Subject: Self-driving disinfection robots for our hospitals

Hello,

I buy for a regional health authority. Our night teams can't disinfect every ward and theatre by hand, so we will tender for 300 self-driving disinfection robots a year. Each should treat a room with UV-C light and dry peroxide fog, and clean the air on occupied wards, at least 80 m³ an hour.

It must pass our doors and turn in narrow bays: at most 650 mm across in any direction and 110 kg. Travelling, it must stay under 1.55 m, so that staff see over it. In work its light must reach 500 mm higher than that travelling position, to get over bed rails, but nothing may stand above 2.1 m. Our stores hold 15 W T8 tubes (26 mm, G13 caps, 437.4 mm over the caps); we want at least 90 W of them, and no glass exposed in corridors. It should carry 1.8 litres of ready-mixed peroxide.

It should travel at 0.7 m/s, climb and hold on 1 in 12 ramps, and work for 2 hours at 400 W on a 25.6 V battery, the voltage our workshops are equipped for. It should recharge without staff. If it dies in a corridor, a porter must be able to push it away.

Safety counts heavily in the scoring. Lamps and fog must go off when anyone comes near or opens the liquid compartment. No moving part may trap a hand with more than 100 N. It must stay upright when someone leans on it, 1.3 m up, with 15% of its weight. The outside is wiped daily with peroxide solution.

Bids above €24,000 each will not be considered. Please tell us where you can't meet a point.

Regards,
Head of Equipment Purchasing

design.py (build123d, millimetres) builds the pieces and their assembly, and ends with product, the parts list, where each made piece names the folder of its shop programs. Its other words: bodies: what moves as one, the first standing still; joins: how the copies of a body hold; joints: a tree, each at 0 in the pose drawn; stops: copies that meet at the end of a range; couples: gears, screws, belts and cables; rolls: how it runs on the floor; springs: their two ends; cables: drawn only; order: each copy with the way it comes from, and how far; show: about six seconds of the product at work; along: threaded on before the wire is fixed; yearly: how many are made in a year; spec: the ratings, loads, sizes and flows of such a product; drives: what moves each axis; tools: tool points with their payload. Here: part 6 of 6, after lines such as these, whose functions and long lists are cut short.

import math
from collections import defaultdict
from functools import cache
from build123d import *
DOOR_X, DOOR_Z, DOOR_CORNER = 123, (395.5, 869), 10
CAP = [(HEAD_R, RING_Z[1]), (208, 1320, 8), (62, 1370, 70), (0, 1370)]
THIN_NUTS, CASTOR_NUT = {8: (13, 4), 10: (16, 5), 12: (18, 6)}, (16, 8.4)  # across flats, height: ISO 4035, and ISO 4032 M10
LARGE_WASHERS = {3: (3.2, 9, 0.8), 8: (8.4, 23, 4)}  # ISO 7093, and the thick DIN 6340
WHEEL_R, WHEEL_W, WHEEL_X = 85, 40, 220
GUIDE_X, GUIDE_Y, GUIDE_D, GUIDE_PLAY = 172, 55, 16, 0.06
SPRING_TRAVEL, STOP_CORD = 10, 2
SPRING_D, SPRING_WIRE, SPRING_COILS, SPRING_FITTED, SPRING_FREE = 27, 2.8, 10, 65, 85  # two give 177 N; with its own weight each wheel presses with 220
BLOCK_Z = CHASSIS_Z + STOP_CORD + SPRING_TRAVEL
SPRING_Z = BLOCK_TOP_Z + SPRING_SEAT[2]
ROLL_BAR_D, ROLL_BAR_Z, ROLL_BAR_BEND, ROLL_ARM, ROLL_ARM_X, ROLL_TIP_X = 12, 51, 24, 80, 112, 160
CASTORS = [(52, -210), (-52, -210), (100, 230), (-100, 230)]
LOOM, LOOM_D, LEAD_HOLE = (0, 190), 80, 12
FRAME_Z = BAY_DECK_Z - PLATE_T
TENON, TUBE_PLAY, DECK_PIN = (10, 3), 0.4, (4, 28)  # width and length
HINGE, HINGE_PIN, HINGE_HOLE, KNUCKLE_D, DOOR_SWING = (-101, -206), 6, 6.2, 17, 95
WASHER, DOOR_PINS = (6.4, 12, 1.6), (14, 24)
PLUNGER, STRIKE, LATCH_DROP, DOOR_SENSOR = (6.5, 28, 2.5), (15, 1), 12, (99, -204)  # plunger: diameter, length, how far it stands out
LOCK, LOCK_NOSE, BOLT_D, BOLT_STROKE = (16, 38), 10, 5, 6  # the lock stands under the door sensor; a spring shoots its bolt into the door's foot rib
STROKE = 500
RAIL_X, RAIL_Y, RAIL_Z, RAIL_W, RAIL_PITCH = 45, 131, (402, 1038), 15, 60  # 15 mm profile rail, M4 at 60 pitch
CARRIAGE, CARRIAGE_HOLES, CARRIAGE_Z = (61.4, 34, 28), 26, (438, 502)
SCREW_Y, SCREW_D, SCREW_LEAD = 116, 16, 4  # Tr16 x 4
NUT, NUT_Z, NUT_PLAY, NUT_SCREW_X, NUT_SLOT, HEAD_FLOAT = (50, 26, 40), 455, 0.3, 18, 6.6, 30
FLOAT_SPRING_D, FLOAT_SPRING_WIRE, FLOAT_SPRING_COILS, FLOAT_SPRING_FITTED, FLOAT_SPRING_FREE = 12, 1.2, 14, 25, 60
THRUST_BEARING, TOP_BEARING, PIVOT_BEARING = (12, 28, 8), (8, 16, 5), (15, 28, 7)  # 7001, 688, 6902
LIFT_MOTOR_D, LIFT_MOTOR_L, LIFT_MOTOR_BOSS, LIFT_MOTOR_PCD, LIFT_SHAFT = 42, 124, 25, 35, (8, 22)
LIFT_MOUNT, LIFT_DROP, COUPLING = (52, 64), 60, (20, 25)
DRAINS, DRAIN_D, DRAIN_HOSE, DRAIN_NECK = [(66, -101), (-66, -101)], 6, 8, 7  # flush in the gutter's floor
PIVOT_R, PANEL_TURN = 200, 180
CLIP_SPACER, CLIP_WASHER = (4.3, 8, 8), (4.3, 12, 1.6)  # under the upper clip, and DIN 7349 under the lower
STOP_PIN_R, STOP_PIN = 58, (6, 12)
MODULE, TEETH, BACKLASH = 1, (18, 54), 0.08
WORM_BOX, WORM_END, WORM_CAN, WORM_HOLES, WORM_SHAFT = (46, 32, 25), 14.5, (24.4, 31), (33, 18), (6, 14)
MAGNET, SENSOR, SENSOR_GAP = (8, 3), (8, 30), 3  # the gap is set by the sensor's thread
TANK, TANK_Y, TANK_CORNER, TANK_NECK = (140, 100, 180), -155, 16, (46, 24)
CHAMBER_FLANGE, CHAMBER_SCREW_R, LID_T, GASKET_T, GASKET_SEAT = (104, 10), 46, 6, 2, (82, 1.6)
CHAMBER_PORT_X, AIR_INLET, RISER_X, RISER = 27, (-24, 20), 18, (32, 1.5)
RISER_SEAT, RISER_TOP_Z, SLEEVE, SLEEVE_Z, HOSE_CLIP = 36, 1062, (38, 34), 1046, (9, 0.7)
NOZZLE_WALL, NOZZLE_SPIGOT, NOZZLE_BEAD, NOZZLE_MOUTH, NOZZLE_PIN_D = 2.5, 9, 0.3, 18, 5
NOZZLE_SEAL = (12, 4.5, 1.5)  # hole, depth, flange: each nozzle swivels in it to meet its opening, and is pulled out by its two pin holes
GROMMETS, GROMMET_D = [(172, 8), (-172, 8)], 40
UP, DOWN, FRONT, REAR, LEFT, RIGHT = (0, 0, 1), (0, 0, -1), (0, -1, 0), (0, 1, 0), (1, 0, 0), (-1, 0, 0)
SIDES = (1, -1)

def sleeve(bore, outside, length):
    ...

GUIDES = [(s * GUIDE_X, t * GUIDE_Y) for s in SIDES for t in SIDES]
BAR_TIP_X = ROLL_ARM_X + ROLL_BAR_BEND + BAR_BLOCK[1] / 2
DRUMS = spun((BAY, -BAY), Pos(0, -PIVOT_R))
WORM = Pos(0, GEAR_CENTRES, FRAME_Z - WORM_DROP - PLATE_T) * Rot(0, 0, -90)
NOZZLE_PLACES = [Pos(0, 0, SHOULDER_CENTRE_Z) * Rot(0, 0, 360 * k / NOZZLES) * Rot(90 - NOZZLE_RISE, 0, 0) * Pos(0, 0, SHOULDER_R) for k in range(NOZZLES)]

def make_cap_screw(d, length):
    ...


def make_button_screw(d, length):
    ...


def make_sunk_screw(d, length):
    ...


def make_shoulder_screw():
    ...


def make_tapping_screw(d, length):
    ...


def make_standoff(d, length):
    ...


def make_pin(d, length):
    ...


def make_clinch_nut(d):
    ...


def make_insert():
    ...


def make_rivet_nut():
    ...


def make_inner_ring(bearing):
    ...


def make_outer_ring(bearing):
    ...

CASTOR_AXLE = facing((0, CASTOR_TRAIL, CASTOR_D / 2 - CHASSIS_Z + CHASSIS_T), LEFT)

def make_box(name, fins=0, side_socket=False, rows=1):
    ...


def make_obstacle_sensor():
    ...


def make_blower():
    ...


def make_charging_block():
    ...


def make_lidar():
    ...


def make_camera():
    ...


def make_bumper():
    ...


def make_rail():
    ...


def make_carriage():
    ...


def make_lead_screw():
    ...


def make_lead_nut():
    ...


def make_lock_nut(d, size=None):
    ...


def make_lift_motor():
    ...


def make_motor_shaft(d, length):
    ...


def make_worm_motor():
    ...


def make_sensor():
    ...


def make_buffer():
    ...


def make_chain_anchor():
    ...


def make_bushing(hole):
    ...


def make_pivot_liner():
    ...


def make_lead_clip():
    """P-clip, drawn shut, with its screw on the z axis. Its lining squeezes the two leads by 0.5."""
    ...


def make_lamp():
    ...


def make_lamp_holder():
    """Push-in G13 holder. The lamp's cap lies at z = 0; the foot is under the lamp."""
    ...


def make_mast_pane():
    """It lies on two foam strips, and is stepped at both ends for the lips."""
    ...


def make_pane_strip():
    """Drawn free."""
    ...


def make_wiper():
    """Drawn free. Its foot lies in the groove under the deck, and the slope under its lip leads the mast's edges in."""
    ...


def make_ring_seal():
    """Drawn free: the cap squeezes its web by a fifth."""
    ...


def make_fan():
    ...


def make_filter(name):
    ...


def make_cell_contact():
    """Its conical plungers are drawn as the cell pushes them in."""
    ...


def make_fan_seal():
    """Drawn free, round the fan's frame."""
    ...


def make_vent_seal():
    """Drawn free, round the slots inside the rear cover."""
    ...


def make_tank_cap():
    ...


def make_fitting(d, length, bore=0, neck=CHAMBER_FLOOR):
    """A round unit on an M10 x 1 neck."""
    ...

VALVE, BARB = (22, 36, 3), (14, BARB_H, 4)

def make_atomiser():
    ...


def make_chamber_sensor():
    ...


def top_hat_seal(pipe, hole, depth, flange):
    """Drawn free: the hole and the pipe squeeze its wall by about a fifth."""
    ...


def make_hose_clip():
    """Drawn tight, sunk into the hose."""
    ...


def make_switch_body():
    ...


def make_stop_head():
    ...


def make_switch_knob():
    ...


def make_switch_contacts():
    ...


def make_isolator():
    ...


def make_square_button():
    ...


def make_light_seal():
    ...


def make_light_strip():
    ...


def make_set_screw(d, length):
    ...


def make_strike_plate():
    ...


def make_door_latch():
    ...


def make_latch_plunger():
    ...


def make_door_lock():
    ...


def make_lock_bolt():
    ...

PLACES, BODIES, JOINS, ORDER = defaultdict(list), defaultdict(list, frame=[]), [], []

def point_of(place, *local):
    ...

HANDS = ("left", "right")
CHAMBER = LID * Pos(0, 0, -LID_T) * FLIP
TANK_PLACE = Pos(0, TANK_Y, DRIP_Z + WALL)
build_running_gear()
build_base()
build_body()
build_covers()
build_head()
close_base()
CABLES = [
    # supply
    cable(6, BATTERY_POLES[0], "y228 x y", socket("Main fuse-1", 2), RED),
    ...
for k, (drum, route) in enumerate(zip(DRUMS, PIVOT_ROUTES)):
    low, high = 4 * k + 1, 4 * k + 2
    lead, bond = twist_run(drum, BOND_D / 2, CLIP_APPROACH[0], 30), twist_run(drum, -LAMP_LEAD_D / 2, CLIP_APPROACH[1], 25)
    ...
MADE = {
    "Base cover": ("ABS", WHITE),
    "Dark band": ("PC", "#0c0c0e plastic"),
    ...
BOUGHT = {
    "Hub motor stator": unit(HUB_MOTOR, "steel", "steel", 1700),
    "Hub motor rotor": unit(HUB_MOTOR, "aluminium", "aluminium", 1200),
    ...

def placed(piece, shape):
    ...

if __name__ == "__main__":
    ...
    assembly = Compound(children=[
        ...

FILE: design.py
        *placed("Castor nut", make_lock_nut(10, CASTOR_NUT)),  # Castor nut
        *placed("Charging block", make_charging_block()),  # Charging block
        *placed("Wheel driver", make_box("Wheel driver", 9)),  # Wheel driver
        *placed("Contactor", make_box("Contactor")),  # Contactor
        *placed("Safety relay", make_box("Safety relay", rows=2)),  # Safety relay
        *placed("Lamp relay", make_box("Lamp relay")),  # Lamp relay
        *placed("Main fuse", make_box("Main fuse")),  # Main fuse
        *placed("Charge diode", make_box("Charge diode")),  # Charge diode
        *placed("Branch fuse", make_box("Branch fuse")),  # Branch fuse
        *placed("Wheel fuse", make_box("Wheel fuse")),  # Wheel fuse
        *placed("Cliff sensor", make_box("Cliff sensor")),  # Cliff sensor
        *placed("Obstacle sensor", make_obstacle_sensor()),  # Obstacle sensor
        *placed("Computer", make_box("Computer", 15)),  # Computer
        *placed("Router", make_box("Router")),  # Router
        *placed("Ballast", make_box("Ballast")),  # Ballast
        *placed("Plasma supply", make_box("Plasma supply")),  # Plasma supply
        *placed("Atomiser driver", make_box("Atomiser driver", 9)),  # Atomiser driver
        *placed("Converter", make_box("Converter", 9)),  # Converter
        *placed("Dosing pump", make_box("Dosing pump")),  # Dosing pump
        *placed("Loudspeaker", make_box("Loudspeaker")),  # Loudspeaker
        *placed("Air sensor", make_box("Air sensor")),  # Air sensor
        *placed("Head terminal", make_box("Head terminal")),  # Head terminal
        *placed("Presence radar", make_box("Presence radar", side_socket=True)),  # Presence radar

        *placed("Level sensor", make_box("Level sensor")),  # Level sensor
        *placed("Blower", make_blower()),  # Blower
        *placed("Lidar", make_lidar()),  # Lidar
        *placed("Depth camera", make_camera()),  # Depth camera
        *placed("Bumper", make_bumper()),  # Bumper
        *placed("Rail", make_rail()),  # Rail
        *placed("Carriage", make_carriage()),  # Carriage
        *placed("Lead screw", make_lead_screw()),  # Lead screw
        *placed("Lead nut", make_lead_nut()),  # Lead nut
        *placed("Lock nut", make_lock_nut(THRUST_BEARING[0])),  # Lock nut
        *placed("Sensor nut", make_lock_nut(SENSOR[0])),  # Sensor nut
        *placed("Standpipe nut", make_lock_nut(10)),  # Standpipe nut
        *placed("Thrust bearing inner ring", make_inner_ring(THRUST_BEARING)),  # Thrust bearing inner ring
        *placed("Thrust bearing outer ring", make_outer_ring(THRUST_BEARING)),  # Thrust bearing outer ring
        *placed("Top bearing inner ring", make_inner_ring(TOP_BEARING)),  # Top bearing inner ring
        *placed("Top bearing outer ring", make_outer_ring(TOP_BEARING)),  # Top bearing outer ring
        *placed("Pivot bearing inner ring", make_inner_ring(PIVOT_BEARING)),  # Pivot bearing inner ring
        *placed("Pivot bearing outer ring", make_outer_ring(PIVOT_BEARING)),  # Pivot bearing outer ring
        *placed("Coupling", sleeve(LIFT_SHAFT[0], *COUPLING)),  # Coupling
        *placed("Lift motor", make_lift_motor()),  # Lift motor
        *placed("Lift motor shaft", make_motor_shaft(*LIFT_SHAFT)),  # Lift motor shaft
        *placed("Buffer", make_buffer()),  # Buffer
        *placed("Limit switch", make_sensor()),  # Limit switch
        *placed("Pinch switch", make_sensor()),  # Pinch switch
        *placed("Hall switch", make_sensor()),  # Hall switch
        *placed("Leak sensor", make_sensor()),  # Leak sensor
        *placed("Panel motor", make_worm_motor()),  # Panel motor
        *placed("Panel motor shaft", make_motor_shaft(*WORM_SHAFT)),  # Panel motor shaft
        *placed("UV lamp", make_lamp()),  # UV lamp
        *placed("Lamp holder", make_lamp_holder()),  # Lamp holder
        *placed("Mast pane", make_mast_pane()),  # Mast pane
        *placed("Pane strip", make_pane_strip()),  # Pane strip
        *placed("Wiper", make_wiper()),  # Wiper
        *placed("Light strip", make_light_strip()),  # Light strip
        *placed("Ring seal", make_ring_seal()),  # Ring seal
        *placed("Air fan", make_fan()),  # Air fan
        *placed("Plasma cell", make_filter("Plasma cell")),  # Plasma cell
        *placed("Carbon filter", make_filter("Carbon filter")),  # Carbon filter
        *placed("Prefilter", make_filter("Prefilter")),  # Prefilter
        *placed("Cell contact", make_cell_contact()),  # Cell contact
        *placed("Fan seal", make_fan_seal()),  # Fan seal
        *placed("Vent seal", make_vent_seal()),  # Vent seal
        *placed("Atomiser", make_atomiser()),  # Atomiser
        *placed("Chamber sensor", make_chamber_sensor()),  # Chamber sensor
        *placed("Riser seal", top_hat_seal(RISER[0], RISER_SEAT, LID_T + 2, 2)),  # Riser seal
        *placed("Nozzle seal", top_hat_seal(NOZZLE_SPIGOT, *NOZZLE_SEAL)),  # Nozzle seal
        *placed("Riser hose", sleeve(RISER[0] - 0.4, *SLEEVE)),  # Riser hose
        *placed("Hose clip", make_hose_clip()),  # Hose clip
        *placed("Drain valve", make_fitting(*VALVE)),  # Drain valve
        *placed("Hose barb", make_fitting(*BARB)),  # Hose barb
        *placed("Drain fitting", make_fitting(*BARB[:2], DRAIN_D, DRAIN_NECK)),  # Drain fitting
        *placed("Tank cap", make_tank_cap()),  # Tank cap
        *placed("Stop button body", make_switch_body()),  # Stop button body
        *placed("Stop button head", make_stop_head()),  # Stop button head
        *placed("Stop button nut", sleeve(22, 29, 6)),  # Stop button nut
        *placed("Stop button contacts", make_switch_contacts()),  # Stop button contacts
        *placed("Main switch body", make_switch_body()),  # Main switch body
        *placed("Main switch head", make_switch_knob()),  # Main switch head
        *placed("Main switch nut", sleeve(22, 29, 6)),  # Main switch nut
        *placed("Main switch contacts", make_isolator()),  # Main switch contacts
        *placed("Door button", make_square_button()),  # Door button
        *placed("Reset button", make_square_button()),  # Reset button
        *placed("Brake button", make_square_button()),  # Brake button
        *placed("Door latch", make_door_latch()),  # Door latch
        *placed("Latch plunger", make_latch_plunger()),  # Latch plunger
        *placed("Door lock", make_door_lock()),  # Door lock
        *placed("Lock bolt", make_lock_bolt()),  # Lock bolt
        *placed("Strike plate", make_strike_plate()),  # Strike plate
        *placed("Light seal", make_light_seal()),  # Light seal
        *placed("Door washer", sleeve(*WASHER)),  # Door washer
        *placed("Chain anchor", make_chain_anchor()),  # Chain anchor
        *placed("Loom grommet", make_bushing(LOOM_D)),  # Loom grommet
        *placed("Grommet", make_bushing(GROMMET_D)),  # Grommet
        *placed("Lead bushing", make_bushing(LEAD_HOLE)),  # Lead bushing
        *placed("Pivot liner", make_pivot_liner()),  # Pivot liner
        *placed("Lead clip", make_lead_clip()),  # Lead clip
        *placed("Clip spacer", sleeve(*CLIP_SPACER)),  # Clip spacer
        *placed("Clip washer", sleeve(*CLIP_WASHER)),  # Clip washer
        *placed("Lower door pin", make_pin(HINGE_PIN, DOOR_PINS[0])),  # Lower door pin
        *placed("Upper door pin", make_pin(HINGE_PIN, DOOR_PINS[1])),  # Upper door pin
        *placed("Deck pin", make_pin(*DECK_PIN)),  # Deck pin
        *placed("Cover washer", sleeve(*LARGE_WASHERS[3])),  # Cover washer
        *placed("Frame washer", sleeve(*LARGE_WASHERS[8])),  # Frame washer
        *placed("Shoulder screw", make_shoulder_screw()),  # Shoulder screw
        *placed("Sealing screw M4x16", make_button_screw(4, 16)),  # Sealing screw M4x16
        *placed("Sealing screw M5x10", make_button_screw(5, 10)),  # Sealing screw M5x10
        *placed("Clinch nut", make_clinch_nut(3)),  # Clinch nut
        *placed("Clip nut", make_clinch_nut(4)),  # Clip nut
        *placed("Stop pin", make_pin(*STOP_PIN)),  # Stop pin
        *placed("Magnet", make_pin(*MAGNET)),  # Magnet
        *placed("Insert", make_insert()),  # Insert
        *placed("Rivet nut", make_rivet_nut()),  # Rivet nut
        *placed("Button screw M3x6", make_button_screw(3, 6)),  # Button screw M3x6
        *placed("Button screw M3x8", make_button_screw(3, 8)),  # Button screw M3x8
        *placed("Button screw M4x8", make_button_screw(4, 8)),  # Button screw M4x8
        *placed("Button screw M4x10", make_button_screw(4, 10)),  # Button screw M4x10
        *placed("Button screw M4x30", make_button_screw(4, 30)),  # Button screw M4x30
        *placed("Button screw M5x10", make_button_screw(5, 10)),  # Button screw M5x10
        *placed("Cap screw M3x5", make_cap_screw(3, 5)),  # Cap screw M3x5
        *placed("Cap screw M3x6", make_cap_screw(3, 6)),  # Cap screw M3x6
        *placed("Cap screw M4x8", make_cap_screw(4, 8)),  # Cap screw M4x8
        *placed("Cap screw M4x10", make_cap_screw(4, 10)),  # Cap screw M4x10
        *placed("Cap screw M4x12", make_cap_screw(4, 12)),  # Cap screw M4x12
        *placed("Cap screw M4x14", make_cap_screw(4, 14)),  # Cap screw M4x14
        *placed("Cap screw M4x16", make_cap_screw(4, 16)),  # Cap screw M4x16
        *placed("Cap screw M4x20", make_cap_screw(4, 20)),  # Cap screw M4x20
        *placed("Cap screw M4x25", make_cap_screw(4, 25)),  # Cap screw M4x25
        *placed("Cap screw M4x30", make_cap_screw(4, 30)),  # Cap screw M4x30
        *placed("Cap screw M5x8", make_cap_screw(5, 8)),  # Cap screw M5x8
        *placed("Cap screw M5x12", make_cap_screw(5, 12)),  # Cap screw M5x12
        *placed("Cap screw M5x20", make_cap_screw(5, 20)),  # Cap screw M5x20
        *placed("Cap screw M6x12", make_cap_screw(6, 12)),  # Cap screw M6x12
        *placed("Cap screw M6x20", make_cap_screw(6, 20)),  # Cap screw M6x20
        *placed("Cap screw M8x20", make_cap_screw(8, 20)),  # Cap screw M8x20
        *placed("Cap screw M8x70", make_cap_screw(8, 70)),  # Cap screw M8x70
        *placed("Cap screw M8x100", make_cap_screw(8, 100)),  # Cap screw M8x100
        *placed("Set screw M3x4", make_set_screw(3, 4)),  # Set screw M3x4
        *placed("Set screw M4x8", make_set_screw(4, 8)),  # Set screw M4x8
        *placed("Standoff M3x10", make_standoff(3, 10)),  # Standoff M3x10
        *placed("Standoff M3x12", make_standoff(3, 12)),  # Standoff M3x12
        *placed("Standoff M4x30", make_standoff(4, 30)),  # Standoff M4x30
        *placed("Standoff M4x40", make_standoff(4, 40)),  # Standoff M4x40
        *placed("Standoff M4x60", make_standoff(4, 60)),  # Standoff M4x60
        *placed("Standoff M5x120", make_standoff(5, 120)),  # Standoff M5x120
        *placed("Sunk screw M3x8", make_sunk_screw(3, 8)),  # Sunk screw M3x8
        *placed("Sunk screw M6x50", make_sunk_screw(6, 50)),  # Sunk screw M6x50
        *placed("Tapping screw 3.5x50", make_tapping_screw(3.5, 50)),  # Tapping screw 3.5x50
    ])


def joint(name, kind, parent, at, axis, **words):
    return {"name": name, "type": kind, "on": parent, "moves": name, "at": list(at), "axis": list(axis), **words}


JOINTS = [joint("mast", "slide", "frame", (RAIL_X, RAIL_Y - RAIL_W / 2, CARRIAGE_Z[0]), UP, range=[0, STROKE], moves="lead nut"),
          joint("head float", "slide", "lead nut", (RAIL_X, RAIL_Y - RAIL_W / 2, CARRIAGE_Z[0]), UP, range=[0, HEAD_FLOAT], moves="mast"),
          joint("lead screw", "hinge", "frame", (0, SCREW_Y, FRAME_Z), UP),
          joint("door", "hinge", "frame", (*HINGE, DOOR_Z[0]), DOWN, range=[0, DOOR_SWING], holds_by="hand", after={"door bolt": BOLT_STROKE}),
          joint("door bolt", "slide", "frame", (*DOOR_SENSOR, FRAME_Z), DOWN, range=[0, BOLT_STROKE])]
STOPS = [{"joint": "mast", "at": 0, "between": ["Carriage plate-1", "Buffer-1"]}, {"joint": "mast", "at": STROKE, "between": ["Lift block-1", "Buffer-3"]},
         {"joint": "head float", "at": 0, "between": ["Lift block-1", "Lead nut-1"]}, {"joint": "head float", "at": HEAD_FLOAT, "between": ["Carriage plate-1", "Shoulder screw-1"]},
         {"joint": "door", "at": 0, "between": ["Strike plate-1", "Latch plunger-1"]},
         *({"joint": "door bolt", "at": end, "between": ["Lock bolt-1", "Door lock-1"]} for end in (0, BOLT_STROKE))]
# The door catches on its bolt when it is pushed shut. The door button draws the bolt, if staff have logged in and the robot stands with lamps and fog off.
# The latch then holds the shut door with 10 N; a push of 1.8 lets it go, and its plunger, drawn fixed, throws the door 14 open
COUPLES = [{"follows": "lead screw", "drive": "mast", "ratio": -360 / SCREW_LEAD, "between": ["Lead screw-1", "Lead nut-1"], "unit": True}]
# Mast: 0.8 N m on a lead of 4 at 30% gives 375 N. Panels: 0.5 N m x 3 at 95% gives 1.4 N m. Screw and worms hold when the power is off.
# The screw has the motor's whole torque both ways, against 0.16 N m to break away downward; the nut leaves the mast before it can pull on it.
DRIVES = [{"joint": "mast", "by": ["Lift motor-1", "Lift motor shaft-1"], "rated": 375, "peak": 560, "speed": 25},
          {"joint": "door bolt", "by": ["Door lock-1", "Lock bolt-1"], "rated": 1, "peak": 2, "speed": 100}]
SPRINGS = [{"copy": "Anti-roll bar-1", "from": ["left suspension", [BAR_TIP_X, 0, ROLL_BAR_Z]], "to": ["right suspension", [-BAR_TIP_X, 0, ROLL_BAR_Z]]}]
SPRINGS += [{"copy": f"Float spring-{k}", "from": ["lead nut", point_of(place)], "to": ["mast", point_of(place, 0, 0, FLOAT_SPRING_FITTED)]}
            for k, place in enumerate(PLACES["Float spring"], 1)]
for k, (hand, side, drum) in enumerate(zip(HANDS, SIDES, DRUMS), 1):
    JOINTS += [joint(f"{hand} suspension", "slide", "frame", (side * GUIDE_X, GUIDE_Y, BLOCK_Z), UP, range=[-SPRING_TRAVEL, SPRING_TRAVEL], holds_by="load"),
               joint(f"{hand} wheel", "hinge", f"{hand} suspension", (side * WHEEL_X, 0, WHEEL_R), LEFT),
               joint(f"{hand} panel", "hinge", "frame", point_of(drum, 0, 0, FRAME_Z), UP, range=[0, PANEL_TURN]),
               joint(f"{hand} pinion", "hinge", "frame", point_of(drum * WORM), UP)]
    STOPS += [{"joint": f"{hand} suspension", "at": -SPRING_TRAVEL, "between": [f"Axle block-{k}", f"Stop pad-{2 * k}"]},
              {"joint": f"{hand} suspension", "at": SPRING_TRAVEL, "between": [f"Spring seat-{2 * k}", f"Stop ring-{2 * k}"]},
              {"joint": f"{hand} panel", "at": 0, "between": [f"Stop pin-{3 * k - 2}", f"Stop pin-{3 * k - 1}"]},
              {"joint": f"{hand} panel", "at": PANEL_TURN, "between": [f"Stop pin-{3 * k - 2}", f"Stop pin-{3 * k}"]}]
    COUPLES += [{"follows": f"{hand} pinion", "drive": f"{hand} panel", "ratio": -TEETH[1] / TEETH[0], "between": [f"Pinion-{k}", f"Panel gear-{k}"]}]
    DRIVES += [{"joint": f"{hand} wheel", "by": [f"Hub motor stator-{k}", f"Hub motor rotor-{k}"], "rated": 7, "peak": 18, "speed": 540, "brake": True},
               {"joint": f"{hand} panel", "by": [f"Panel motor-{k}", f"Panel motor shaft-{k}"], "rated": 1.4, "peak": 2.8, "speed": 48}]
for k, (guide, castor) in enumerate(zip(GUIDES, PLACES["Castor stem"]), 1):
    SPRINGS += [{"copy": f"Wheel spring-{k}", "from": [f"{HANDS[guide[0] < 0]} suspension", [*guide, SPRING_Z]], "to": ["frame", [*guide, SPRING_Z + SPRING_FITTED]]}]
    JOINTS += [joint(f"castor {k}", "hinge", "frame", point_of(castor), UP), joint(f"castor wheels {k}", "hinge", f"castor {k}", point_of(castor * CASTOR_AXLE), LEFT)]

product = {
    "name": "Hospital disinfection robot",
    "yearly": 300,
    "pieces": {**{name: {"folder": name.lower().replace(" ", "_").replace("-", "_"), "material": material, "finish": finish} for name, (material, finish) in MADE.items()}, **BOUGHT},
    "bodies": BODIES,
    "joins": JOINS,
    "joints": JOINTS,
    "stops": STOPS,
    "couples": COUPLES,
    "springs": SPRINGS,
    "drives": DRIVES,
    "rolls": {"along": list(FRONT), "wheels": [*([f"{hand} wheel", f"Tyre-{k}"] for k, hand in enumerate(HANDS, 1)),
                                               *([f"castor wheels {k}", f"Castor wheels-{k}"] for k in range(1, len(CASTORS) + 1))]},
    "tools": [{"on": "Tank-1", "at": point_of(TANK_PLACE, 0, 0, TANK[2] / 2), "payload_kg": 2.2}],
    # Rails. Every lead named here is one line of CABLES, from plug to plug. The heavy circuits have a single core for each pole, red and black:
    # 6 mm across is 10 mm2 (70 A), 5 mm is 6 mm2 (50 A). Other leads carry both poles: 7 mm is 2 x 1.5 mm2 (16 A), 5 mm 2 x 0.75 (9 A), 4 mm 2 x 0.5 (5 A).
    #   25.6 V, 40 A: battery (40 Ah) > main fuse > main switch > power board; back by its own core.
    #   Charge, 29.2 V 20 A: charging block > diode and 25 A fuse > the battery's own charge plug, and back; so the main switch isolates a docked robot too.
    #   25.6 V switched, 30 A fuse: power board > contactor > a 15 A fuse for each wheel driver, and the branch fuses; each fuse block's minus bar has a core back to the board.
    #     7.5 A > control board; 3 A > plasma supply; 15 A > lamp relay > atomiser driver and four ballasts.
    #   25.6 V logic, 4 A fuse: power board > safety relay (and on to obstacle sensors, drivers' logic and the two 14 W brakes), and control board, which makes 5 V (0.5 A) and 3.3 V.
    #   12 V, 8 A: power board (7.5 A fuse) > converter > router and computer; the computer feeds lidar, both cameras and loudspeaker.
    # Drivers and inputs.
    #   Each hub motor (6 A, 15 A peak) with its encoder and brake: one 6 mm cable to its wheel driver. Drivers, obstacle sensors and the battery's gauge are on CAN.
    #   Lift motor and both panel motors: three 3.6 A bridges of the control board; lift encoder, two inductive limit and four Hall switches: its inputs.
    #   The pinch switch, open or with a broken wire, takes the lift bridge's down input away; the controller reads it too, and raises the head again.
    #   Pump, valve, blower, each fan, door lock, the light strip's three colours, and the enable lines of plasma, fog, left lamps (first ballast),
    #   right lamps (second) and mast lamps (third and fourth): its fourteen fused outputs. Lamps are enabled only once their panel or the mast stands open.
    #   Door button, door switch (its second output, by the lamp relay's terminals), bolt contact, the charge diode's dock contact, level, leak, cliff and air sensors,
    #   and the state of both safety relays: its inputs. A leak stops the pump; the robot drives only with the door shut and bolted.
    #   Radars, light strip, head camera and pinch switch: through the left chain. Mast lamps: through the right chain.
    #   Stop button, or the switch of either brake's hand release: the safety relay drops the contactor, and motors and lamps stay dead until the reset button is pressed.
    #   The brakes then close. While the brake button is held, the relay opens both for pushing; the hand releases are only for a robot without a battery.
    #   A bumper: the safety relay bars both wheel drivers from that direction only, so the robot can back off. A field of lidar or obstacle sensors: it holds them to 0.1 m/s.
    #   The four radars, in series, and the door's Hall switch hold the lamp relay in; a person, an open door or a broken wire drops it, whatever the controller does.
    "cables": CABLES,
    "order": ORDER,
    "show": [{"move": {"roll": 500}, "seconds": 1.5},
             {"move": {"mast": STROKE, "left panel": PANEL_TURN, "right panel": PANEL_TURN}, "seconds": 2.5},
             {"light": True, "seconds": 1},
             {"move": {"mast": 0, "left panel": 0, "right panel": 0}, "seconds": 2}],
    "spec": {"grams": 88000, "volts": 25.6, "watts": 400, "run_hours": 2, "size": [None, None, CAP[-1][1]],
             "work": [{"drive": "mast", "by": "motor", "out": "mast", "travel": STROKE, "rated": DRIVES[0]["rated"]}],
             "flows": [{"of": "air", "bar": 0.001, "in": point_of(CHAMBER, AIR_INLET[0], 0, 10), "out": point_of(NOZZLE_PLACES[0], 0, 0, -8), "bore": 6}]},
}
